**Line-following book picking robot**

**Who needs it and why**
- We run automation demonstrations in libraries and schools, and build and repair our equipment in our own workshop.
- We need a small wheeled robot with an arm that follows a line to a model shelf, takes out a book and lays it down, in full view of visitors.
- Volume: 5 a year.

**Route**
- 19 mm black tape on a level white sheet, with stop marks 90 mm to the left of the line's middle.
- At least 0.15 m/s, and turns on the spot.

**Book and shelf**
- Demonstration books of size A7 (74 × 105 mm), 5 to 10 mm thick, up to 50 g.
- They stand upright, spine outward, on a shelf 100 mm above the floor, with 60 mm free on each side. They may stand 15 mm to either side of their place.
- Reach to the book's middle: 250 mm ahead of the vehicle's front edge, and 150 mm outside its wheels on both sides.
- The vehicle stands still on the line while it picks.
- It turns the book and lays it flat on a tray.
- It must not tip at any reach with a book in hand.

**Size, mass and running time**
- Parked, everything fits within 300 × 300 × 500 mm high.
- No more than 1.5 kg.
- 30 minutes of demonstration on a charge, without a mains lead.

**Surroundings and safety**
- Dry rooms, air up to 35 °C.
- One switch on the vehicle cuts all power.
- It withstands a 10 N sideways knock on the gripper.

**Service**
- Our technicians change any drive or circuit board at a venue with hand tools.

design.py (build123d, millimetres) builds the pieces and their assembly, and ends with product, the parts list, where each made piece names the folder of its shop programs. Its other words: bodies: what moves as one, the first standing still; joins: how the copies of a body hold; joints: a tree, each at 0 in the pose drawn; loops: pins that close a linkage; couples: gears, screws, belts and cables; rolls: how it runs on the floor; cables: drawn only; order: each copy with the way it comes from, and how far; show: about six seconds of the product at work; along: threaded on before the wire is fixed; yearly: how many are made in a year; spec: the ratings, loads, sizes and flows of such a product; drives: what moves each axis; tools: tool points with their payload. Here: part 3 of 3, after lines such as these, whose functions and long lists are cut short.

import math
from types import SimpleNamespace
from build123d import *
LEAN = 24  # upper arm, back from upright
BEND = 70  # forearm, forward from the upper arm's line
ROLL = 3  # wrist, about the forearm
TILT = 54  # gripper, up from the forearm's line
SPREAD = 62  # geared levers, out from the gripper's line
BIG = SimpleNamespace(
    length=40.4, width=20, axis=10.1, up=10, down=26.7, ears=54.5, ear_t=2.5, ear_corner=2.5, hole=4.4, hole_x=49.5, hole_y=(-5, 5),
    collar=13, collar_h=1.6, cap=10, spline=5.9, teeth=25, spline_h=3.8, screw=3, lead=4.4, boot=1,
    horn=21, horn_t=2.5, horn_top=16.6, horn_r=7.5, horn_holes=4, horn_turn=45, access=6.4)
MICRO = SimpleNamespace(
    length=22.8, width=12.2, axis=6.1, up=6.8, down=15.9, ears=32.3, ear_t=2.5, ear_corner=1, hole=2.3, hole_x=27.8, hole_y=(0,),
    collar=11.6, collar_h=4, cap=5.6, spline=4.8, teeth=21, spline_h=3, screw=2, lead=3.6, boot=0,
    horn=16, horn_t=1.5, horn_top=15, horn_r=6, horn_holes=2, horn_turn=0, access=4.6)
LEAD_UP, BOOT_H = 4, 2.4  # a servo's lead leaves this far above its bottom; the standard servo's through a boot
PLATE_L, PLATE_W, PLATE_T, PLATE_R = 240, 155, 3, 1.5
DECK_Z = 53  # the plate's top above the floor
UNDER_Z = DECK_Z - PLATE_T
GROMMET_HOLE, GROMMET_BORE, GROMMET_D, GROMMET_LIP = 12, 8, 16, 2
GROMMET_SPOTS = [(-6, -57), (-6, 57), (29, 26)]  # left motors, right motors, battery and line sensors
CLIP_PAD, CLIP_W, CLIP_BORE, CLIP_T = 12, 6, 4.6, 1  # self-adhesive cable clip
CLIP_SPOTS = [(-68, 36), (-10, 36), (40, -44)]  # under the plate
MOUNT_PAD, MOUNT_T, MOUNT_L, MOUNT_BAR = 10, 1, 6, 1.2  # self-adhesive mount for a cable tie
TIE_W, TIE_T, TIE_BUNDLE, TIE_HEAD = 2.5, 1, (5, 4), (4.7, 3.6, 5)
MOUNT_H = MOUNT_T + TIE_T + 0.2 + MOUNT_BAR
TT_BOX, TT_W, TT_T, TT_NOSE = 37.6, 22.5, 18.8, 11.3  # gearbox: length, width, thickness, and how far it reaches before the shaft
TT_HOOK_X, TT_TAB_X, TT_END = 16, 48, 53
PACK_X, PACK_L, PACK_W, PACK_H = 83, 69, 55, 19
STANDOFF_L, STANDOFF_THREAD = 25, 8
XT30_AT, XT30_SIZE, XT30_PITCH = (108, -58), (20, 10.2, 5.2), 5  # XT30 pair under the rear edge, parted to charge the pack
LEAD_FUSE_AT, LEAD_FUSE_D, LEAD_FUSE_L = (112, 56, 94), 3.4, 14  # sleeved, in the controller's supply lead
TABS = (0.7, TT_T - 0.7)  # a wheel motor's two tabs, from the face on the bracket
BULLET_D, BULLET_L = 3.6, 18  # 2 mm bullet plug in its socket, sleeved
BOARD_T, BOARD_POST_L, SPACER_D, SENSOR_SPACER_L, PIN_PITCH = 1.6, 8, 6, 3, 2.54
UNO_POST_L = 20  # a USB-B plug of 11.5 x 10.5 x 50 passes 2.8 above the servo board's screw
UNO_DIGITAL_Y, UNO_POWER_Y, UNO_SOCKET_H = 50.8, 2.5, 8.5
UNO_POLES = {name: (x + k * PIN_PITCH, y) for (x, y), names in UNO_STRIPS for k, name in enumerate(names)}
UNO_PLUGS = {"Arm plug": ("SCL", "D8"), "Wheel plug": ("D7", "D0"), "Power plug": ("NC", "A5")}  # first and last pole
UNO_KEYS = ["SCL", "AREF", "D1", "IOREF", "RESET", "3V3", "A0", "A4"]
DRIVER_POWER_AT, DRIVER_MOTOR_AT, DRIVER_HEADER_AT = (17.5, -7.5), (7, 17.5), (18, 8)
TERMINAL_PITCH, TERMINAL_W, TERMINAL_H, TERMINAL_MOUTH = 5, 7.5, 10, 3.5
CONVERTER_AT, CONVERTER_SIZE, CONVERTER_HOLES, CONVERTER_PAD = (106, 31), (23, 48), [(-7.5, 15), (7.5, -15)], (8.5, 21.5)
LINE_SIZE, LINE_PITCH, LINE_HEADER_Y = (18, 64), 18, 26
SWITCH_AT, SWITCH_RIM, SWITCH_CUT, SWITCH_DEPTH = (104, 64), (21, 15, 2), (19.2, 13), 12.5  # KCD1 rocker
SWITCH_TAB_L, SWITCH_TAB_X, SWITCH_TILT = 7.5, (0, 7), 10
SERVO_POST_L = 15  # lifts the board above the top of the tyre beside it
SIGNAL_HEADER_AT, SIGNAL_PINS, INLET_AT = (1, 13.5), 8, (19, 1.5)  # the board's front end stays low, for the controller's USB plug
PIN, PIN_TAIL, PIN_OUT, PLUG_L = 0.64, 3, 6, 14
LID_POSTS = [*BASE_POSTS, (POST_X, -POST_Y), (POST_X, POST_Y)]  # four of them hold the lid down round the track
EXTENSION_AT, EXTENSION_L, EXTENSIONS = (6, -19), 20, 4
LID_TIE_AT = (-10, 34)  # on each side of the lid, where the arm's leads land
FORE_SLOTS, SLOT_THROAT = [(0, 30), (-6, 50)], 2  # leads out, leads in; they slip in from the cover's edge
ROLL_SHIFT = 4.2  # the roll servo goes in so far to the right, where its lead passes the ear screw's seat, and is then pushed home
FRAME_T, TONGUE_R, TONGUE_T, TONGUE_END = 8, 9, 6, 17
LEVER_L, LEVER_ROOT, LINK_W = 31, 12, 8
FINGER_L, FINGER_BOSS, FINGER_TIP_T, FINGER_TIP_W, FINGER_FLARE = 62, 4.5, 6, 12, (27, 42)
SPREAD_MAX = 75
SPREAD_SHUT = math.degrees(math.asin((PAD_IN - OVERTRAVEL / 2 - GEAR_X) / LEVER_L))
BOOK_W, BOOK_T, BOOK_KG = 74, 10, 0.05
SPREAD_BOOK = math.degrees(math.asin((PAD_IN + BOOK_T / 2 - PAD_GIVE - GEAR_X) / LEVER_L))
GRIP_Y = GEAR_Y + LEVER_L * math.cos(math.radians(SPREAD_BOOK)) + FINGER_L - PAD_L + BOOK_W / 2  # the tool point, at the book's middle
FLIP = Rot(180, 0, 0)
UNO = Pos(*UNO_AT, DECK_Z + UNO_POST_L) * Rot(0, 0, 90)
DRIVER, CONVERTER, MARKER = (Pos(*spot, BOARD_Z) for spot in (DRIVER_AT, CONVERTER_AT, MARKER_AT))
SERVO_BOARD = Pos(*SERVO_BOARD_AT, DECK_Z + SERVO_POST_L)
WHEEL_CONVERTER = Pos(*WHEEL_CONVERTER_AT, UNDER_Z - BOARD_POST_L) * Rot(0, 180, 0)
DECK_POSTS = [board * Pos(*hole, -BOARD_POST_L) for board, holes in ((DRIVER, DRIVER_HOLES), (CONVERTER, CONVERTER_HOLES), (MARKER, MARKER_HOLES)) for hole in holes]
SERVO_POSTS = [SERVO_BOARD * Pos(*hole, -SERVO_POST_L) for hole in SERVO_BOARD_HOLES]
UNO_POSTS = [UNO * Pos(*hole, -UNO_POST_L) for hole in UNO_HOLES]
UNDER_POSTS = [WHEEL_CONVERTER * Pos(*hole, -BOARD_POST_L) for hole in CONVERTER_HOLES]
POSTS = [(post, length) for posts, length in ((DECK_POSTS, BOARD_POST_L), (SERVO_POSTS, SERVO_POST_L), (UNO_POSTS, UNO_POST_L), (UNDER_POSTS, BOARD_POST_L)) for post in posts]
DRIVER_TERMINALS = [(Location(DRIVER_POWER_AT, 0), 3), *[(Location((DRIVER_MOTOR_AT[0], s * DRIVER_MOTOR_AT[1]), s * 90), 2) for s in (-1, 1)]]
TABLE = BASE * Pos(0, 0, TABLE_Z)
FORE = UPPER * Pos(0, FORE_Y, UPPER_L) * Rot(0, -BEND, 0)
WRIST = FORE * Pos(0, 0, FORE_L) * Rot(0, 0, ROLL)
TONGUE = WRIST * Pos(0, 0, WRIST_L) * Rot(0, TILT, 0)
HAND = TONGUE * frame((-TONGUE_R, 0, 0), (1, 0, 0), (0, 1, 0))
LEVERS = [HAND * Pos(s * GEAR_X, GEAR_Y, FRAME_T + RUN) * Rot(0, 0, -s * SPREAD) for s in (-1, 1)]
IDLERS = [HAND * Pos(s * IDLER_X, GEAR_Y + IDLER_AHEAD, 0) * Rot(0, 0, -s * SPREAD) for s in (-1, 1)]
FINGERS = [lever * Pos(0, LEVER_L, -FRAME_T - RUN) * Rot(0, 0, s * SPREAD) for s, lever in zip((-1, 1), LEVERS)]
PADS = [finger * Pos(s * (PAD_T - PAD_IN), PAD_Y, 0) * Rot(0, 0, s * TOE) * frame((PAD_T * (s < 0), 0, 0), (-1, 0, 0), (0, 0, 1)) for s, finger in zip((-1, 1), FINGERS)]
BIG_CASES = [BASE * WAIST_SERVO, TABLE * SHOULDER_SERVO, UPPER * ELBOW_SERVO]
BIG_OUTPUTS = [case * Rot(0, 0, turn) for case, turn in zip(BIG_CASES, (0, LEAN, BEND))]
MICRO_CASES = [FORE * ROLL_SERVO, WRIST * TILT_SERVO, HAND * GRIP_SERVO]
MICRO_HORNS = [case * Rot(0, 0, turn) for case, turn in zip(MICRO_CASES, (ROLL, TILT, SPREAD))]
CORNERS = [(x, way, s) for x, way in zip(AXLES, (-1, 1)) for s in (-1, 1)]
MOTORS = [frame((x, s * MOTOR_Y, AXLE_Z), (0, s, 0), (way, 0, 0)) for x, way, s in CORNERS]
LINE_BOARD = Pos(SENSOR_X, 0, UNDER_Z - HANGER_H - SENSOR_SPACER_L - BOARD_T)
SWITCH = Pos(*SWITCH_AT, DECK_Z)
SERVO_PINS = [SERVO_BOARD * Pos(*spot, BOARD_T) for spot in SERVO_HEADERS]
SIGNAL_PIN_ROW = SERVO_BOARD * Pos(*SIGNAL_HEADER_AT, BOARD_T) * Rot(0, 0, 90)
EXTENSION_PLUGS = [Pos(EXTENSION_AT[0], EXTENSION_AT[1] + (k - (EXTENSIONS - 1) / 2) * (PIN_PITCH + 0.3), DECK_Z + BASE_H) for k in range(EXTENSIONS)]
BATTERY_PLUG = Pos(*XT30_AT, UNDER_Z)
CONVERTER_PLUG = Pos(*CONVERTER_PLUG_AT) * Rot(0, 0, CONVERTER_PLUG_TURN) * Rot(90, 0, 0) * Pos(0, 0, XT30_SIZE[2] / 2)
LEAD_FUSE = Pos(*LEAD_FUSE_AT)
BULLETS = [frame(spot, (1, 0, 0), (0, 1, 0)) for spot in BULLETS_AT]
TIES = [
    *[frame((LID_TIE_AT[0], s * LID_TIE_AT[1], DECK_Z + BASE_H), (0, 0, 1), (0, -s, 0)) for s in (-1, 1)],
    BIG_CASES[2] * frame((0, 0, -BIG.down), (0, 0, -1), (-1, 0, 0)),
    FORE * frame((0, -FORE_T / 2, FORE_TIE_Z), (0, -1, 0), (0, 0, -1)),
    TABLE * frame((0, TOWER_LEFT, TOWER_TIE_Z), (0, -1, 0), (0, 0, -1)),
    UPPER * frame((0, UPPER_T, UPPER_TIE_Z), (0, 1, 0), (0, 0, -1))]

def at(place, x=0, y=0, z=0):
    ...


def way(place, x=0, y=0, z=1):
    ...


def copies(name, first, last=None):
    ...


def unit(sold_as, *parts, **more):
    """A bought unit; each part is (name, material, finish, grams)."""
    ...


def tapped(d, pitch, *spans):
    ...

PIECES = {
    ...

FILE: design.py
    **unit("TT gear motor 1:120, 6 V, 80 rpm, 0.17 N m and 1 A at stall, single shaft", ("Gearbox", "abs", "yellow plastic", 11), ("Motor can", "zinc steel", "zinc steel", 17),
           ("Motor strap", "pvc", "clear", 0.4), ("Wheel shaft", "nylon", "white plastic", 0.8), strap={"flexible": True}),
    **unit("robot wheel 65 x 25 for a TT shaft", ("Wheel hub", "abs", "#b8a020 plastic", 11), ("Tyre", "rubber", "black rubber", 15)),
    **unit("lithium-ion battery pack 3 x 18650, 11.1 V 2.6 Ah 10 A, with protection board and thermistor", ("Battery pack", "pvc sleeve", "#1f4fa0 plastic", 150)),
    **unit("controller board, Uno size, with Wi-Fi and a switching regulator, 7-20 V in, 1 W", ("Controller board", "FR4", "#0f3a3c plastic", 12), ("Controller cans", "steel", "nickel", 7), ("Controller sockets", "pbt", "black plastic", 6)),
    **unit("motor driver module L298N, dual H-bridge 2 x 2 A, with 5 V regulator", ("Driver board", "FR4", "#8c1c28 plastic", 6), ("Driver heat sink", "aluminium", "black paint", 14),
           ("Driver terminals", "pa6", "#2448a8 plastic", 4), ("Driver capacitors", "aluminium", "aluminium", 2)),
    **unit("step-down converter module, 7-24 V in, 10 A, with trimmers for voltage and current limit", ("Converter board", "FR4", "#1a2038 plastic", 4), ("Converter coil", "copper", "#d8b060 plastic", 6), ("Converter heat sink", "aluminium", "black paint", 8)),
    **unit("line sensor module, 3 x TCRT5000, 5 V 60 mA", ("Line sensor board", "FR4", "#1c2c78 plastic", 4), ("Line sensor optics", "pc", "black plastic", 3)),
    **unit("infrared obstacle sensor module, 5 mm emitter and receiver, range 20 to 300 mm, 5 V 20 mA", ("Marker sensor board", "FR4", "#1c2c78 plastic", 2), ("Marker sensor optics", "pc", "black plastic", 1.5)),
    **unit("rectangular rocker switch 21 x 15, cut-out 19.2 x 13, 1-pole, 10 A, for a 3 mm panel", ("Switch housing", "pa66", "black plastic", 3), ("Switch rocker", "pa66", "#e8dcc0 plastic", 1)),
    **unit("holder for a mini blade fuse, with screw ear, 20 A", ("Fuse holder", "pa66", "black plastic", 4)),
    **unit("mini blade fuse 10 A 32 V", ("Fuse", "pa66", "#c02838 plastic", 0.5)),
    **unit("shrouded keyed pin header, 3 ways at 2.54 mm, 3 A", ("Servo header", "pbt", "black plastic", 0.35), ("Servo pin", "brass", "brass", 0.04)),
    **unit("shrouded keyed pin header, 8 ways at 2.54 mm, 3 A", ("Signal header", "pbt", "black plastic", 0.7), ("Signal pin", "brass", "brass", 0.04)),
    **unit("keyed servo plug, 3 poles, 2.54 mm, 3 A", ("Servo plug", "pbt", "black plastic", 0.4)),
    **unit("keyed crimp plug, 8 poles, 2.54 mm", ("Signal plug", "pbt", "black plastic", 1)),
    **unit("crimp plug with pins, 10 poles, 2.54 mm, 3 A", ("Arm plug", "pbt", "black plastic", 1.3)),
    **unit("crimp plug with pins, 8 poles, 2.54 mm, 3 A", ("Wheel plug", "pbt", "black plastic", 1.1)),
    **unit("crimp plug with pins, 15 poles, 2.54 mm, 3 A", ("Power plug", "pbt", "black plastic", 1.9)),
    **unit("polarising key for a 2.54 mm pin socket", ("Key peg", "pa66", "white plastic", 0.003)),
    **unit("axial fuse 1 A slow, 32 V, in heat-shrink sleeve", ("Controller fuse", "polyolefin sleeve", "black plastic", 0.3)),
    **unit("bullet plug and socket 2 mm, 10 A, in heat-shrink sleeves", ("Bullet plug", "polyolefin sleeve", "black plastic", 0.8)),
    **unit("keyed servo extension plug and socket, 3 poles, 3 A", ("Extension plug", "pbt", "black plastic", 0.8)),
    **unit("XT30 battery plug and socket, 2 poles, 15 A", ("Battery plug", "pa66", "yellow plastic", 2)),
    **unit("XT30 plug and socket, 2 poles, 15 A, black", ("Converter plug", "pa66", "black plastic", 2)),
    **unit("rubber grommet for a 12 mm hole, 12 x 8, 3 mm panel", ("Grommet", "rubber", "black rubber", 1.03), Grommet={"flexible": True}),
    **unit("self-adhesive nylon cable clip, for 4.5 mm", ("Cable clip", "pa66", "black plastic", 0.3)),
    **unit("self-adhesive nylon tie mount 10 x 10", ("Tie mount", "pa66", "black plastic", 0.2)),
    **unit("nylon cable tie, 2.5 wide and 100 long, drawn round a flat bundle", ("Cable tie", "pa66", "black plastic", 0.15)),
    **unit("brass hexagon standoff M3 x 8, tapped through", ("Board post", "brass", "brass", 1.4), post=tapped(3, 0.5, (0, BOARD_POST_L))),
    **unit("brass hexagon standoff M3 x 15, tapped through", ("Servo board post", "brass", "brass", 2.6), post=tapped(3, 0.5, (0, SERVO_POST_L))),
    **unit("brass hexagon standoff M3 x 20, tapped through", ("Controller post", "brass", "brass", 3.4), post=tapped(3, 0.5, (0, UNO_POST_L))),
    **unit("round spacer M3 x 3, bore 3.2, outside 6, nylon", ("Sensor spacer", "pa6", "black plastic", 0.07)),
    **unit("brass hexagon standoff M3 x 25, tapped at both ends", ("Standoff", "brass", "brass", 4.8), Standoff=tapped(3, 0.5, (0, STANDOFF_THREAD), (STANDOFF_L, STANDOFF_L - STANDOFF_THREAD))),
}


BIG_UNITS = [["Servo case-1", "Servo output-1"], ["Shoulder servo case-1", "Shoulder servo output-1"], ["Servo case-2", "Servo output-2"]]  # waist, shoulder, elbow


def big_joint(k):
    """What turns with the output of standard servo k."""
    return [BIG_UNITS[k - 1][1], f"Servo horn-{k}", *copies("Horn screw", 4 * k - 3, 4 * k)]


def big_servo(k):
    return [BIG_UNITS[k - 1][0], *copies("Ear screw", 4 * k - 3, 4 * k)]


def micro_joint(k):
    return [f"Micro servo output-{k}", f"Micro servo horn-{k}", f"Micro centre screw-{k}"]


def micro_servo(k):
    return [f"Micro servo case-{k}", *copies("Micro ear screw", 2 * k - 1, 2 * k)]


def tie(k):
    return [f"Tie mount-{k}", f"Cable tie-{k}"]


def pivots(first, last=None):
    return copies("Pivot screw", first, last) + copies("Pivot locknut", first, last)


WHEEL_NAMES = ["front left wheel", "front right wheel", "rear left wheel", "rear right wheel"]
BODIES = {
    "chassis": ["Chassis plate-1"],
    **{name: [f"{piece}-{k}" for piece in ("Wheel shaft", "Wheel hub", "Tyre", "Wheel screw")] for k, name in enumerate(WHEEL_NAMES, 1)},
    "rocker": ["Switch rocker-1"],
    "turntable": ["Turntable-1", "Keeper ring-1", *copies("Keeper screw", 1, 4), "Tower cover-1", *copies("Cover screw", 1, 4), *big_joint(1), *big_servo(2), *tie(5)],
    "upper arm": ["Upper arm-1", "Upper arm cover-1", *copies("Cover screw", 5, 7), *big_joint(2), "Centre screw-1", *big_servo(3), *tie(3), *tie(6)],
    "forearm": ["Forearm-1", "Forearm cover-1", *copies("Cover screw", 8, 10), *big_joint(3), "Centre screw-2", *micro_servo(1), *tie(4)],
    "wrist": ["Wrist-1", "Wrist cheek-1", *copies("Cheek screw", 1, 2), *copies("Micro horn screw", 1, 2), *micro_joint(1), *micro_servo(2)],
    "hand": ["Gripper frame-1", *copies("Micro horn screw", 3, 4), *micro_joint(2), *micro_servo(3), *pivots(1)],
    "drive lever": ["Drive lever-1", *copies("Lever horn screw", 1, 2), *copies("Lever nut", 1, 2), *micro_joint(3)],
    "driven lever": ["Driven lever-1"],
    "left finger": ["Left finger-1", "Grip pad-1", *pivots(2)],
    "right finger": ["Right finger-1", "Grip pad-2", *pivots(3)],
    "left idlers": [*copies("Idler link", 1, 2), *pivots(4, 5)],
    "right idlers": [*copies("Idler link", 3, 4), *pivots(6, 7)],
}


def hinge(name, on, moves, place, limits=None, axis=None, **more):
    return {"name": name, "type": "hinge", "on": on, "moves": moves, "at": at(place), "axis": axis or way(place), **({"range": limits} if limits else {}), **more}


ACROSS = [0, 1, 0]
SHUT = math.ceil(SPREAD_SHUT) - SPREAD
JOINTS = [
    *[hinge(name, "chassis", name, motor * Pos(0, 0, TT_T / 2), axis=ACROSS) for name, motor in zip(WHEEL_NAMES, MOTORS)],
    hinge("main switch", "chassis", "rocker", SWITCH * Pos(0, 0, SWITCH_RIM[2] / 2), [-2 * SWITCH_TILT, 0], ACROSS, holds_by=["Switch housing-1", "Switch rocker-1"]),
    hinge("waist", "chassis", "turntable", BIG_OUTPUTS[0] * Pos(0, 0, BIG.up), [-90, 90]),
    hinge("shoulder", "turntable", "upper arm", BIG_OUTPUTS[1] * Pos(0, 0, BIG.up), [-90 - LEAN, 90 - LEAN], ACROSS),
    hinge("elbow", "upper arm", "forearm", BIG_OUTPUTS[2] * Pos(0, 0, BIG.up), [BEND - 140, BEND + 40], ACROSS),
    hinge("wrist roll", "forearm", "wrist", MICRO_HORNS[0] * Pos(0, 0, MICRO.up + MICRO.collar_h), [-90 - ROLL, 90 - ROLL]),
    hinge("wrist tilt", "wrist", "hand", TONGUE, [-90 - TILT, 90 - TILT], way(WRIST, y=1, z=0)),
    hinge("grip", "hand", "drive lever", LEVERS[0], [SHUT, SPREAD_MAX - SPREAD]),
    hinge("driven gear", "hand", "driven lever", LEVERS[1]),
    hinge("left knuckle", "drive lever", "left finger", FINGERS[0] * Pos(0, 0, FRAME_T)),
    hinge("right knuckle", "driven lever", "right finger", FINGERS[1] * Pos(0, 0, FRAME_T)),
    hinge("left idler", "hand", "left idlers", IDLERS[0] * Pos(0, 0, FRAME_T / 2)),
    hinge("right idler", "hand", "right idlers", IDLERS[1] * Pos(0, 0, FRAME_T / 2)),
]

# Servos: peak is stall at 6 V, and rated is half of it, for the seconds of a pick. In service the arm is ramped at 60 degrees a second.
# Gearmotors: rated is a quarter of stall, and peak is what the converter's current limit leaves to each of the four. It steers by reversing the inner side.
# The grip closes by force: the controller reads its servo's current, and stops at 0.25 A, under a third of stall, whatever the book's thickness.
# Each pad then presses with 1.1 N; the pair holds 1.5 N and 0.015 N m of twist. Above 0.3 A the controller opens the grip by a step.
DRIVES = [
    *[{"joint": name, "by": [f"Gearbox-{k}", f"Wheel shaft-{k}"], "rated": 0.0425, "peak": 0.09, "speed": 480} for k, name in enumerate(WHEEL_NAMES, 1)],
    *[{"joint": name, "by": servo, "rated": stall / 2, "peak": stall, "speed": speed} for servo, (name, stall, speed) in zip(BIG_UNITS, (("waist", 1, 350), ("shoulder", 1.76, 330), ("elbow", 1, 350)))],
    *[{"joint": name, "by": [f"Micro servo case-{k}", f"Micro servo output-{k}"], "rated": 0.1, "peak": 0.2, "speed": 500} for k, name in enumerate(("wrist roll", "wrist tilt", "grip"), 1)],
]


def put(names, direction=None, travel=30):
    names = [names] if isinstance(names, str) else names
    return {"put": names, "from": direction, "travel": travel} if direction else {"put": names}


def group(name, *steps):
    return {"group": name, "steps": list(steps)}


HEADERS = [*[("Servo", k, copies("Servo pin", 3 * k - 2, 3 * k)) for k in range(1, 7)], ("Signal", 1, copies("Signal pin", 1, SIGNAL_PINS))]
UP, DOWN, LEFT, RIGHT = [0, 0, 1], [0, 0, -1], [0, -1, 0], [0, 1, 0]
ALONG_FOREARM, GEAR_SIDE, SERVO_SIDE = way(FORE), way(HAND), way(HAND, z=-1)
ON_TOP = len(POSTS) - len(UNDER_POSTS)
HAND_LEFT, HAND_RIGHT = way(HAND, x=-1, z=0), way(HAND, x=1, z=0)
ORDER = [
    put("Chassis plate-1"), put(copies("Grommet", 1, len(GROMMET_SPOTS)), UP, 10), put([*copies("Cable clip", 1, len(CLIP_SPOTS)), "Battery plug-1"], DOWN),
    put([*copies("Board post", 1, len(DECK_POSTS)), *copies("Servo board post", 1, len(SERVO_POSTS)), *copies("Controller post", 1, len(UNO_POSTS))], UP), put(copies("Post screw", 1, ON_TOP), DOWN),
    put(copies("Board post", len(DECK_POSTS) + 1, len(DECK_POSTS + UNDER_POSTS)), DOWN), put(copies("Post screw", ON_TOP + 1, len(POSTS)), UP),
    put(["Converter board-2", "Converter coil-2", "Converter heat sink-2"], DOWN), put(copies("Board screw", ON_TOP + 1, len(POSTS)), DOWN),
    group("line sensor",
          put("Sensor bracket-1"), put(copies("Sensor spacer", 1, 2), DOWN), put(["Line sensor board-1", "Line sensor optics-1"], DOWN),
          put(copies("Sensor screw", 1, 2), DOWN), put(copies("Sensor nut", 1, 2), UP, 6)),
    put("@line sensor", DOWN), put(copies("Motor bracket", 1, 4), DOWN), put(copies("Bracket screw", 1, 10), UP), put(copies("Bracket nut", 1, 10), DOWN, 6),
    put(copies("Standoff", 1, 4), DOWN), put(copies("Standoff screw", 1, 4), UP),
    group("base",
          put("Base-1"), put(copies("Base insert", 1, 4), DOWN), put(BIG_UNITS[0], UP, 50), put(copies("Ear screw", 1, 4), UP),
          # The keeper ring lies on the servo, pegs fore and aft, until its screws draw it up to the turntable
          put("Keeper ring-1", UP), put("Base lid-1", UP), put(copies("Lid screw", 1, len(LID_POSTS)), UP),
          group("turntable", put("Turntable-1"), put("Servo horn-1", DOWN), put(copies("Horn screw", 1, 4), DOWN)),
          put("@turntable", UP), put(copies("Keeper screw", 1, 4), DOWN, 60)),
    put("@base", UP), put(copies("Base screw", 1, 4), DOWN),

    put(["Controller board-1", "Controller cans-1", "Controller sockets-1"], UP), put(copies("Key peg", 1, len(UNO_KEYS)), UP, 10),
    put(["Driver board-1", "Driver heat sink-1", "Driver terminals-1", "Driver capacitors-1"], UP),
    put(["Converter board-1", "Converter coil-1", "Converter heat sink-1"], UP),
    put(["Marker sensor board-1", "Marker sensor optics-1"], UP),
    group("servo board", put("Servo board-1"), *[put([f"{kind} header-{k}", *pins], UP) for kind, k, pins in HEADERS]),
    put("@servo board", UP), put(copies("Board screw", 1, ON_TOP), UP),
    put("Fuse holder-1", UP), put("Holder screw-1", UP), put("Holder nut-1", DOWN, 6), put(["Switch housing-1", "Switch rocker-1"], UP),
    *[step for k, (_, _, s) in enumerate(CORNERS, 1) for step in (
        put([f"{piece}-{k}" for piece in ("Gearbox", "Motor can", "Motor strap", "Wheel shaft")], [0, s, 0]),
        put(copies("Motor screw", 2 * k - 1, 2 * k), [0, s, 0]), put(copies("Motor nut", 2 * k - 1, 2 * k), [0, -s, 0], 6),
        put([f"Wheel hub-{k}", f"Tyre-{k}"], [0, s, 0]), put(f"Wheel screw-{k}", [0, s, 0]))],
    put("Battery pad-1", DOWN),
    group("battery", put("Battery tray-1"), put("Battery pack-1", UP)),
    put("@battery", DOWN), put(copies("Tray screw", 1, 4), DOWN),

    put(BIG_UNITS[1], LEFT, 50), put(copies("Ear screw", 5, 8), LEFT, 45), put("Tower cover-1", LEFT), put(copies("Cover screw", 1, 4), LEFT),
    group("upper arm",
          put("Upper arm-1"), put("Servo horn-2", LEFT), put(copies("Horn screw", 5, 8), LEFT), put(BIG_UNITS[2], LEFT, 45),
          put(copies("Ear screw", 9, 12), LEFT), put("Upper arm cover-1", LEFT), put(copies("Cover screw", 5, 7), LEFT)),
    put("@upper arm", RIGHT), put("Centre screw-1", RIGHT),
    group("forearm",
          put("Forearm-1"), put("Servo horn-3", RIGHT), put(copies("Horn screw", 9, 12), RIGHT),
          {"put": ["Micro servo case-1", "Micro servo output-1"], "path": [way(FORE, y=ROLL_SHIFT, z=0), way(FORE, z=40)]}, put(copies("Micro ear screw", 1, 2), ALONG_FOREARM)),
    put("@forearm", LEFT), put("Centre screw-2", LEFT),
    group("wrist", put("Wrist-1"), put("Micro servo horn-1", way(FORE, z=-1)), put(copies("Micro horn screw", 1, 2), way(FORE, z=-1))),
    put("@wrist", ALONG_FOREARM), put("Micro centre screw-1", ALONG_FOREARM, 50),
    put(["Micro servo case-2", "Micro servo output-2"], HAND_LEFT), put(copies("Micro ear screw", 3, 4), HAND_LEFT),
    group("gripper",
          put("Gripper frame-1"), put("Micro servo horn-2", HAND_LEFT), put(copies("Micro horn screw", 3, 4), HAND_LEFT),
          put(["Micro servo case-3", "Micro servo output-3"], SERVO_SIDE), put(copies("Micro ear screw", 5, 6), SERVO_SIDE),
          group("drive lever", put("Drive lever-1"), put("Micro servo horn-3", SERVO_SIDE), put(copies("Lever horn screw", 1, 2), SERVO_SIDE),
                put(copies("Lever nut", 1, 2), GEAR_SIDE, 6)),
          put("@drive lever", GEAR_SIDE), put("Micro centre screw-3", GEAR_SIDE), put("Pivot screw-2", GEAR_SIDE),
          # Each link is pinned by a shoulder as it is laid; the timing marks face each other
          group("driven lever", put("Driven lever-1"), put(["Pivot screw-1", "Pivot screw-3"], GEAR_SIDE)),
          put("@driven lever", GEAR_SIDE), put("Pivot locknut-1", SERVO_SIDE, 15),
          *[step for k, (hand, inward) in enumerate((("Left", HAND_RIGHT), ("Right", HAND_LEFT)), 1) for step in (
              group(f"{hand} finger", put(f"{hand} finger-1"), put(f"Grip pad-{k}", inward, 10)),
              put(f"@{hand} finger", SERVO_SIDE), put(f"Pivot locknut-{k + 1}", SERVO_SIDE, 15),
              group(f"{hand} idler", put(f"Idler link-{2 * k - 1}"), put(copies("Pivot screw", 2 * k + 2, 2 * k + 3), GEAR_SIDE)),
              put(f"@{hand} idler", GEAR_SIDE), put(f"Idler link-{2 * k}", SERVO_SIDE), put(copies("Pivot locknut", 2 * k + 2, 2 * k + 3), SERVO_SIDE, 15))]),
    put("@gripper", HAND_RIGHT, 80), put("Micro centre screw-2", HAND_RIGHT), put("Wrist cheek-1", HAND_RIGHT), put(copies("Cheek screw", 1, 2), HAND_RIGHT),
    # The three wrist leads are laid in the open forearm, and slipped into the slots of its cover
    put("Forearm cover-1", LEFT), put(copies("Cover screw", 8, 10), LEFT),
    *[put(f"Tie mount-{k}", way(place), 10) for k, place in enumerate(TIES, 1)], {"put": copies("Cable tie", 1, len(TIES)), "in_place": "tied"},
    put(["Converter plug-1", "Controller fuse-1"], UP), put(copies("Bullet plug", 1, len(BULLETS)), DOWN), put(copies("Extension plug", 1, EXTENSIONS), UP, 15),
    put([*copies("Servo plug", 1, 6), "Signal plug-1", *[f"{plug}-1" for plug in UNO_PLUGS]], UP), put("Fuse-1", UP),
]

JOINS = [
    *[[insert, "Base-1", "press"] for insert in copies("Base insert", 1, 4)],  # knurled, and melted in with a soldering iron
    *[[plug, "Base lid-1", "glue"] for plug in copies("Extension plug", 1, EXTENSIONS)],  # only the socket is glued; the servo's plug pulls out
    ["Battery plug-1", "Chassis plate-1", "glue"],  # only the socket is glued; the pack's plug pulls out
    *[[clip, "Chassis plate-1", "glue"] for clip in copies("Cable clip", 1, len(CLIP_SPOTS))],
    *[join for k, seat in enumerate(("Base lid-1", "Base lid-1", BIG_UNITS[2][0], "Forearm cover-1", "Tower cover-1", "Upper arm-1"), 1) for join in ([f"Tie mount-{k}", seat, "glue"], [f"Cable tie-{k}", f"Tie mount-{k}", "tie"])],
    *[[ring, "Chassis plate-1", "snap"] for ring in copies("Grommet", 1, len(GROMMET_SPOTS))],  # pinched, and hooked into the hole
    *[join for kind, k, pins in HEADERS for pin in pins for join in ([pin, "Servo board-1", "solder"], [f"{kind} plug-{k}", pin, "press"])],
    *[[copy, "Controller sockets-1", "press"] for copy in (*[f"{plug}-1" for plug in UNO_PLUGS], *copies("Key peg", 1, len(UNO_KEYS)))],
    ["Fuse-1", "Fuse holder-1", "press"],
    ["Controller cans-1", "Controller board-1", "solder"], ["Controller sockets-1", "Controller board-1", "solder"],
    ["Switch housing-1", "Chassis plate-1", "snap"], ["Battery pad-1", "Chassis plate-1", "glue"],
    ["Grip pad-1", "Left finger-1", "glue"], ["Grip pad-2", "Right finger-1", "glue"],
]


def on(body, *spots, place=Pos(), across=None):
    """Points of a cable's way; across is the step from core to core, where a flat cable must lie so."""
    return [(body, Vector(at(place, *spot)), across and Vector(way(place, *across))) for spot in spots]


def deck(*spots):
    return on("chassis", *spots)


def cable(d, colour, *runs):
    """Runs smoothly through its points, and straight into the terminal at each end."""
    bodies, spots, _ = zip(*[point for run in runs for point in run])
    steps = [(b - a).normalized() for a, b in zip(spots, spots[1:])]
    heads = [steps[0], steps[0], *[(a + b).normalized() for a, b in zip(steps[1:-2], steps[2:-1])], steps[-1], steps[-1]]
    return {"d": d, "finish": f"{colour} plastic", "through": [[body, list(spot), list(head)] for body, spot, head in zip(bodies, spots, heads)]}


def ribbon(colours, *runs):
    """A flat cable, core by core, twisted evenly between the points where it is held."""
    cores = [cable(CORE, colour, *runs) for colour in colours]
    heads, steps = [Vector(head) for _, _, head in cores[0]["through"]], [step for run in runs for _, _, step in run]
    held = [k for k, step in enumerate(steps) if step is not None]
    for first, last in zip(held, held[1:]):
        flats = [steps[first]]
        for head in heads[first + 1:last + 1]:
            flats.append((flats[-1] - head * flats[-1].dot(head)).normalized() * CORE_PITCH)
        twist = flats[-1].get_signed_angle(steps[last], heads[last]) / (last - first)
        steps[first + 1:last] = [flats[k].rotate(Axis((0, 0, 0), heads[first + k]), k * twist) for k in range(1, last - first)]
    for k, core in enumerate(cores):
        for point, step in zip(core["through"], steps):
            point[1] = list(Vector(point[1]) + step * (k - (len(cores) - 1) / 2))
    return cores


def socket(place, x=0, y=0, z=0, out=4, across=None):
    """Out of an upright plug, socket or solder pad on the chassis."""
    return on("chassis", (x, y, z), (x, y, z + out), place=place, across=across)


def servo_lead(body, case, servo, out, *runs):
    """Ground, 6 V and signal, from the end of a servo's case."""
    start = on(body, *[(servo.axis + servo.boot + x, 0, LEAD_UP - servo.down) for x in (0, out)], place=case, across=(0, CORE_PITCH, 0))
    return ribbon((BROWN, RED, ORANGE), start, *runs)


def servo_plug_top(k):
    return socket(SERVO_PINS[k], z=PIN_PITCH + PLUG_L, across=(0, PIN_PITCH, 0))[::-1]


def extension_end(k, end):
    return on("chassis", *[(end * (EXTENSION_L / 2 + x), 0, 1.5 * PIN_PITCH) for x in (0, 1)], place=EXTENSION_PLUGS[k], across=(0, 0, PIN_PITCH))


def driver_clamp(terminal, pole):
    place, poles = DRIVER_TERMINALS[terminal]
    return on("chassis", *[(TERMINAL_W / 2 + x, (pole - (poles - 1) / 2) * TERMINAL_PITCH, BOARD_T + TERMINAL_MOUTH) for x in (-2, 2)], place=DRIVER * place)


def converter_pad(converter, pole, end):
    """The positive pole and the input end are 1, the others -1."""
    return socket(converter, pole * CONVERTER_PAD[0], end * CONVERTER_PAD[1], BOARD_T, 8)


def inlet_clamp(s):
    return on("chassis", *[(INLET_AT[0] + TERMINAL_W / 2 + x, INLET_AT[1] + s * TERMINAL_PITCH / 2, BOARD_T + TERMINAL_MOUTH) for x in (0, 4)], place=SERVO_BOARD)


def uno_pin(*poles):
    """Out of one of the controller's plugs, at a pole or midway between two."""
    (x0, y), (x1, _) = UNO_POLES[poles[0]], UNO_POLES[poles[-1]]
    return socket(UNO, (x0 + x1) / 2, y, BOARD_T + UNO_SOCKET_H + PLUG_L)


def fuse_end(end):
    """Out of the controller's fuse: the end toward the controller is 1."""
    return socket(LEAD_FUSE, z=end * LEAD_FUSE_L / 2, out=3 * end)


def xt30_pole(plug, end, pole):
    """Out of an XT30 pair: the half toward the pack and the positive pole are 1, the others -1."""
    return on("chassis", *[(end * (XT30_SIZE[0] / 2 + x), pole * XT30_PITCH / 2, -XT30_SIZE[2] / 2) for x in (0, 3)], place=plug)


def switch_tab(k):
    return socket(SWITCH * FLIP, SWITCH_TAB_X[k], 0, SWITCH_DEPTH + SWITCH_TAB_L - 1)


def through_grommet(k, x, y):
    """Up through the plate."""
    return on("chassis", (x, y, -PLATE_T - GROMMET_LIP - 1), (x, y, GROMMET_LIP + 1), place=Pos(*GROMMET_SPOTS[k], DECK_Z))


def through_clip(k, y=0):
    """Rearward under the plate."""
    return on("chassis", *[(s * CLIP_PAD / 2, y, -CLIP_T - CLIP_BORE / 2) for s in (-1, 1)], place=Pos(*CLIP_SPOTS[k], UNDER_Z))


def motor_tab(k, z, lift=0):
    return on("chassis", *[(-TT_TAB_X - x, lift * MOTORS_UP[k], z) for x in (0, 4)], place=MOTORS[k])


def under_tab(k, z):
    """Down from a wheel motor's tab, beside the can."""
    return on("chassis", *[(-TT_TAB_X, -y * MOTORS_UP[k], z) for y in (1, 3)], place=MOTORS[k])


def bullet_end(k, end):
    """Out of a bullet plug: its rear end is 1, its front end -1."""
    return socket(BULLETS[k], z=end * BULLET_L / 2, out=2 * end)


def through_tie(body, k, across, y=0, z=0):
    return on(body, *[(s * MOUNT_L / 2, y, MOUNT_H + TIE_BUNDLE[1] / 2 + z) for s in (-1, 1)], place=TIES[k], across=across)


def through_forearm(k):
    """Into the forearm by its front slot."""
    x, z = FORE_SLOTS[1]
    return on("forearm", (x, -16, z + 1 + k * LAYER), (x, -10, z - 0.5 + k * LAYER), place=FORE, across=(CORE_PITCH, 0, 0)) + on("forearm", (x + 3, k * LAYER - 4, z - 10), place=FORE)


def to_extension(k):
    """Through the tie on the left of the lid, where four leads stand on edge, and round into their plugs."""
    y = (k - (EXTENSIONS - 1) / 2) * LAYER
    corner = (LID_TIE_AT[0] - y + 0.5, EXTENSION_PLUGS[k].position.Y - 4, EXTENSION_PLUGS[k].position.Z + 4.4)
    return through_tie("chassis", 0, (0, 0, CORE_PITCH), y) + deck(corner) + extension_end(k, -1)[::-1]


def down_to_base(k):
    """Out of the forearm's rear slot and through its tie; one loop to the tower's tie, for elbow and shoulder, and one to the lid's, for the waist."""
    x, z = FORE_SLOTS[0]
    arm_loop = [("forearm", 7, -35, 248), ("upper arm", 18, -35, 218), ("upper arm", -6, -35, 192), ("turntable", -46, -34, 184)]
    waist_loop = [("turntable", -55, -38, 141), ("turntable", -46, -53, 124), ("chassis", -22, -60, 128), ("chassis", 2, -60, 130), ("chassis", 3, -58, 113), ("chassis", -9, -48, 107)]
    return [*on("forearm", (x, -11, z + k * LAYER), (x, -16.5 - 0.7 * k * LAYER, z - 2 + 0.7 * k * LAYER), place=FORE, across=(-CORE_PITCH, 0, 0)),
            *through_tie("forearm", 3, (0, CORE_PITCH, 0), z=k * LAYER),
            *[point for body, x, y, z in arm_loop for point in on(body, (x, y - k * LAYER, z))], *through_tie("turntable", 4, (0, CORE_PITCH, 0), z=k * LAYER),
            *[point for body, x, y, z in waist_loop for point in on(body, (x + k * LAYER, y - k * LAYER, z))], *to_extension(1 - k)]


RED, BLACK, ORANGE, BROWN, BLUE, CREAM = "#b02020", "#15151c", "#c8641e", "#5a2a22", "#28307a", "#d8cfc0"
MOTORS_UP = [1 if way(motor, y=1, z=0)[2] > 0 else -1 for motor in MOTORS]
CORE, CORE_PITCH, LAYER = 1.1, 1.27, 1.2  # flat cable, 26 AWG; from one to the next in a bundle
PACK_END = PACK_X + PACK_L / 2

# Supply rails
#   11.1 V, 10 A: pack - XT30 - fuse - main switch - both converters (1 mm2, the wheel converter's branch 0.5 mm2); 7.4 A with every drive stalled; the switch cuts every drive
#   11.1 V, 0.2 A: servo converter's input pads - 1 A fuse in the lead - keyed power plug - controller's VIN (0.5 mm2)
#   6 V, 10 A: servo converter on the deck - servo board (1 mm2) - shoulder at 2.3 A stall, waist and elbow at 2 A, three micro servos at 0.8 A: 8.7 A
#     each servo has a resettable fuse on the servo board, which carries its work and the peak of a move at 40 C, and trips within what its lead and plug bear:
#     shoulder 1.1 A (it works at 0.85 A at most), waist and elbow 1 A (0.6 A), micro servos 0.5 A (0.34 A)
#   8 V, limited to 2.5 A: wheel converter under the deck - motor driver (0.5 mm2), whose bridges leave the motors 6 V
#   5 V, 0.1 A: the controller's regulator - line sensors and marker sensor; the driver feeds its own logic
# Drives and sensors
#   left wheels: driver channel A; right wheels: channel B; two motors in parallel, 1.7 A at stall on a 2 A channel, at any pulse width
#   driver's six inputs: controller D2 to D7, by the cream ribbon
#   waist, shoulder, elbow, roll, tilt, grip: controller D8 to D13 - signal ribbon - servo board J3 to J8 - each servo's own three-core lead
#   each servo reads its own potentiometer; none has a brake, and there is no fan
#   grip current: 0.33 ohm shunt and filter on the servo board - signal ribbon - controller A4, at the socket SDA; 83 mV at the grip's set force
#   line sensors: controller A1 to A3, and a pair for 5 V and ground; marker sensor: A5, 5 V and ground
CABLES = [
    cable(2.2, RED, deck((PACK_END, -6, 41), (PACK_END + 4, -6, 41), (133, -20, 40), (133, -48, 44)), xt30_pole(BATTERY_PLUG, 1, 1)[::-1]),
    cable(2.2, BLACK, deck((PACK_END, -1, 41), (PACK_END + 4, -1, 41), (137, -18, 39), (137, -53, 43)), xt30_pole(BATTERY_PLUG, 1, -1)[::-1]),
    cable(2.2, RED, xt30_pole(BATTERY_PLUG, -1, 1), deck((86, -50, 46), (70, -45, 46)), through_clip(2)[::-1], deck((22, -41, 46), (15, -28, 45), (15, 0, 42), (24, 19, 38)), through_grommet(2, -1, -1.5),
          deck((27, 34, 70), (22, 48, 72), (14, 58, 66), (13, 66, 60), (19, 69, 59), (23, 69, 59))),
    cable(2.2, RED, deck((33, 73, 62), (35, 74, 63), (50, 76, 72), (76, 77, 72), (93, 83, 60), (99, 80, 36), (103, 71, 24)), switch_tab(0)[::-1]),
    cable(2.2, BROWN, switch_tab(1), deck((115, 72, 24), (126, 82, 42), (139, 80, 58), (141, 40, 62), (139, -8, 65), (137, -28, 68), (146, -34, 74), (149, -18, 79), (141, 5, 83)),
          xt30_pole(CONVERTER_PLUG, 1, 1)[::-1]),
    cable(2.2, BLACK, xt30_pole(BATTERY_PLUG, -1, -1), deck((90, -64, 42), (100, -68, 36), (126, -66, 38), (141, -48, 52), (148, -22, 68), (141, 4, 77)), xt30_pole(CONVERTER_PLUG, 1, -1)[::-1]),
    cable(2.2, RED, xt30_pole(CONVERTER_PLUG, -1, 1), deck((111, 46, 85), (113.5, 52, 79)), converter_pad(CONVERTER, 1, 1)[::-1]),
    cable(2.2, BLACK, xt30_pole(CONVERTER_PLUG, -1, -1), deck((107, 45, 81), (100, 50.5, 79)), converter_pad(CONVERTER, -1, 1)[::-1]),
    cable(2.2, RED, converter_pad(CONVERTER, 1, -1), deck((112, 0, 84), (109, -30, 86), (111, -55, 80), (104, -62, 74)), inlet_clamp(-1)[::-1]),
    cable(2.2, BLACK, converter_pad(CONVERTER, -1, -1), deck((99, 0, 84), (104, -30, 86), (108, -49, 82), (104, -57, 75)), inlet_clamp(1)[::-1]),
    cable(1.6, ORANGE, converter_pad(CONVERTER, 1, 1), deck((113.5, 55, 77)), fuse_end(-1)[::-1]),
    cable(1.6, ORANGE, fuse_end(1), deck((107, 55, 111), (93, 50, 110)), uno_pin("VIN")[::-1]),
    cable(1.6, BROWN, converter_pad(CONVERTER, -1, 1), deck((99, 51, 88), (100, 46, 103), (92, 44, 109)), uno_pin("GND3")[::-1]),
    cable(1.6, RED, switch_tab(1), deck((108, 56, 24)), bullet_end(4, 1)[::-1]),
    cable(1.6, RED, bullet_end(4, -1), deck((40, 36, 26), (25, 17, 24)), converter_pad(WHEEL_CONVERTER, 1, 1)[::-1]),
    cable(1.6, BLACK, xt30_pole(BATTERY_PLUG, -1, -1), deck((89, -54, 41)), bullet_end(5, 1)[::-1]),
    cable(1.6, BLACK, bullet_end(5, -1), deck((50, -41, 26), (42, -20, 23), (40, 3, 24)), converter_pad(WHEEL_CONVERTER, -1, 1)[::-1]),
    cable(1.6, RED, converter_pad(WHEEL_CONVERTER, 1, -1), deck((27, -39, 26), (46, -46, 33), (70, -45, 41), (110, -46, 42), (126, -42, 48), (130, -37, 58), (126, -34.5, 65)), driver_clamp(0, 0)[::-1]),
    cable(1.6, BLACK, converter_pad(WHEEL_CONVERTER, -1, -1), deck((44, -37, 28), (54, -42, 33), (72, -42, 41), (110, -43, 42), (126, -38, 48), (130, -32, 58), (126, -29.5, 65)), driver_clamp(0, 1)[::-1]),

    # Wheel motors: each front one is looped from the rear one's tabs, through two bullet plugs
    *[lead for k in (0, 1) for j, colour in enumerate((RED, BLACK)) for lead in (
        cable(1.3, colour, under_tab(k, TABS[j]), bullet_end(2 * k + j, -1)[::-1]),
        cable(1.3, colour, bullet_end(2 * k + j, 1), under_tab(k + 2, TABS[j])[::-1]))],
    cable(1.3, RED, motor_tab(2, TABS[0], 1), deck((-2, -57, 38)), through_grommet(0, 1.5, 0), deck((12, -54, 66), (45, -38, 63), (62, -39, 69), (74, -41, 89), (95, -52, 87), (100.5, -52, 71)), driver_clamp(1, 0)[::-1]),
    cable(1.3, BROWN, motor_tab(2, TABS[1], 1), deck((-5, -68, 38)), through_grommet(0, -1, -1), deck((12, -52, 70), (45, -35, 66), (61, -36, 71), (76, -38, 93), (100, -52, 89), (105, -52, 72)), driver_clamp(1, 1)[::-1]),
    cable(1.3, RED, motor_tab(3, TABS[0], 1), deck((-2, 57, 38)), through_grommet(1, 1.5, 0), deck((6, 54, 65), (34, 46, 61), (80, 46, 59), (91, 42, 70), (94, 25, 84), (99, 7, 74)), driver_clamp(2, 1)[::-1]),
    cable(1.3, BROWN, motor_tab(3, TABS[1], 1), deck((-5, 68, 38)), through_grommet(1, -1, 1), deck((4, 56, 67), (34, 49, 62), (80, 49, 59), (92, 45, 72), (101, 27, 87), (105, 6, 75)), driver_clamp(2, 0)[::-1]),

    # Signals
    cable(2.6, CREAM, uno_pin("D7", "D2"), deck((48, 50, 111), (86, 24, 110), (110, 2, 99), (114, -11, 89)), socket(DRIVER, *DRIVER_HEADER_AT, BOARD_T + PLUG_L)[::-1]),
    cable(2.6, BROWN, uno_pin("SDA", "D8"), deck((38, 19, 113), (46, -12, 107), (63, -37, 102)), socket(SIGNAL_PIN_ROW, z=PIN_PITCH + PLUG_L)[::-1]),
    *[cable(1.8, colour, socket(LINE_BOARD, 3 * s, LINE_HEADER_Y, BOARD_T + PLUG_L), deck((-102, 34 + s, 44)), through_clip(0, s), through_clip(1, s), deck((22, 32 + s, 39)),
            through_grommet(2, s, 1.5), deck((29 + s, 33, 72), (29, 42 + s, 100), (44, 45 + 2 * s, 115), (74, 48 + 6 * s, 114)), uno_pin(*pin)[::-1])
      for colour, s, pin in ((BLACK, -1, ("5V", "GND2")), (BROWN, 1, ("A1", "A3")))],
    *[cable(1.2, colour, socket(MARKER, dx, -18, BOARD_T + PLUG_L),
            deck((11 + dx, -108, 84), (12 + 2 * dx, -reach + 22, 72), (42 + 2 * dx, -reach, 64), (76 + 2 * dx, -reach + 24, 74), (77 + dx, -86, 104), (80 + dx, -20, 117), (83 - dx, near, 116)), uno_pin(pin)[::-1])
      for colour, dx, reach, near, pin in ((BLUE, -PIN_PITCH, 148, 52, "A5"), (BROWN, 0, 143, 27, "5V"), (BLACK, PIN_PITCH, 133, 30, "GND2"))],

    # Servo leads. Those of the elbow and the three micro servos are lengthened by soldered splices, which are left out
    *servo_lead("chassis", BIG_CASES[0], BIG, 2, deck((18, 0, 62), (22, 0, 62), (30, -8, 67), (34, -45, 88), (49, -66, 99)), servo_plug_top(0)),
    *servo_lead("turntable", BIG_CASES[1], BIG, 0.5,
                on("turntable", (0.5, -19, 62), (4, -13.5, 62), (9, -12, 60.5), (12.2, -12, 55), (12.5, -14, 38), (14, -22, 22), (14.5, -27, 16), (16, -33, 15), place=TABLE),
                deck((-35, -44, 126), (-32, -48, 148), (-21, -51, 160), (-13, -54, 142), (-12, -51, 114)), to_extension(3)),
    *servo_lead("upper arm", BIG_CASES[2], BIG, 2, on("upper arm", (16.5, 0, -27.4), (11, 0, -32), place=BIG_CASES[2], across=(0, CORE_PITCH, 0)), through_tie("upper arm", 2, (0, CORE_PITCH, 0)),
                on("upper arm", (-8, 48, 239), (3, 66, 232), (8, 78, 214), (0, 62, 198), (-30, 35, 187)), through_tie("upper arm", 5, (0, CORE_PITCH, 0)),
                on("upper arm", (-52, 36, 148)), deck((-34, 54, 138), (0, 60, 136), (6, 62, 118), (-7, 53, 108)), through_tie("chassis", 1, (0, 0, CORE_PITCH)),
                deck((-4, 23, 106), (16, 22, 106), (38, 17, 102), (66, 20, 100), (90, 18, 100), (88, -4, 105), (68, -56, 107)), servo_plug_top(2)),
    *servo_lead("forearm", MICRO_CASES[0], MICRO, 0.5, on("forearm", (10.5, 0, 59), (8, 1, 46), (2, -2, 34), place=FORE), down_to_base(-1)),
    *servo_lead("wrist", MICRO_CASES[1], MICRO, 2, on("wrist", (-5, -29, 44), (-14, -29, 38), (-20, -27, 20), place=WRIST), on("forearm", (-22, -23, 80), (-9, -22, 60), place=FORE),
                through_forearm(0.5), down_to_base(0)),
    *servo_lead("hand", MICRO_CASES[2], MICRO, 2, on("hand", (-27, 24, -15), (-24, 4, -17), place=HAND), on("forearm", (-38, -22, 108), (-30, -24, 77), (-10, -24, 58), place=FORE),
                through_forearm(-0.5), down_to_base(1)),
    *[core for k, (plug, path) in enumerate((
        (5, [(45, -35, 103), (85, -55, 97), (102, -68, 94), (92, -71, 97)]),
        (4, [(40, -16, 103), (70, -8, 100), (84, -22, 100), (78, -58, 102)]),
        (3, [(40, -13, 105), (70, -5, 102), (80, -22, 103), (73, -58, 104)]),
        (1, [(40, -10, 107), (62, -6, 106), (68, -24, 106), (62, -58, 104)])))
      for core in ribbon((BLACK, RED, CREAM), extension_end(k, 1), deck(*path), servo_plug_top(plug))],
]

STALLS = {"waist": 1.2, "shoulder": 1.76, "elbow": 1.2, "wrist roll": 0.2, "wrist tilt": 0.2, "grip": 0.2}

product = {
    "name": "Line-following book picking robot",
    "yearly": 5,
    "pieces": PIECES,
    "bodies": BODIES,
    "joins": JOINS,
    "joints": JOINTS,
    "couples": [{"follows": "driven gear", "drive": "grip", "ratio": -1, "between": ["Driven lever-1", "Drive lever-1"]}],
    "loops": [{"between": [f"{hand} idlers", f"{hand} finger"], "at": at(idler, 0, LEVER_L, FRAME_T / 2), "axis": GEAR_SIDE} for hand, idler in zip(("left", "right"), IDLERS)],
    "rolls": {"along": [-1, 0, 0], "wheels": [[name, f"Tyre-{k}"] for k, name in enumerate(WHEEL_NAMES, 1)]},
    "drives": DRIVES,
    "tools": [{"on": "Gripper frame-1", "at": at(HAND, 0, GRIP_Y, FRAME_T - FINGER_TIP_W / 2), "payload_kg": BOOK_KG}],
    "cables": CABLES,
    "order": ORDER,
    "show": [
        {"move": {"roll": 160}, "seconds": 1.2},
        {"move": {"waist": -80, "shoulder": -20, "elbow": -35, "wrist tilt": -20, "grip": SPREAD_MAX - SPREAD}, "seconds": 1.1},
        {"move": {"shoulder": -60, "elbow": -10, "wrist tilt": -30}, "seconds": 0.8},
        {"move": {"grip": SPREAD_BOOK - SPREAD}, "seconds": 0.5},
        {"move": {"shoulder": -15, "elbow": -25, "wrist tilt": -45}, "seconds": 0.7},
        {"move": {"waist": 20, "wrist roll": 90 - ROLL, "wrist tilt": -55, "roll": 40}, "seconds": 1.1},
        {"move": {"shoulder": -75, "elbow": 10}, "seconds": 0.7},
        {"move": {"grip": 0}, "seconds": 0.4},
    ],
    "spec": {"grams": 1250, "volts": 11.1, "loads": [
        *[{"joint": joint, "newton_metres": torque} for joint, torque in STALLS.items()],
        {"on": "Right finger-1", "newtons": 10, "way": HAND_RIGHT, "at": at(PADS[1])}]},
}
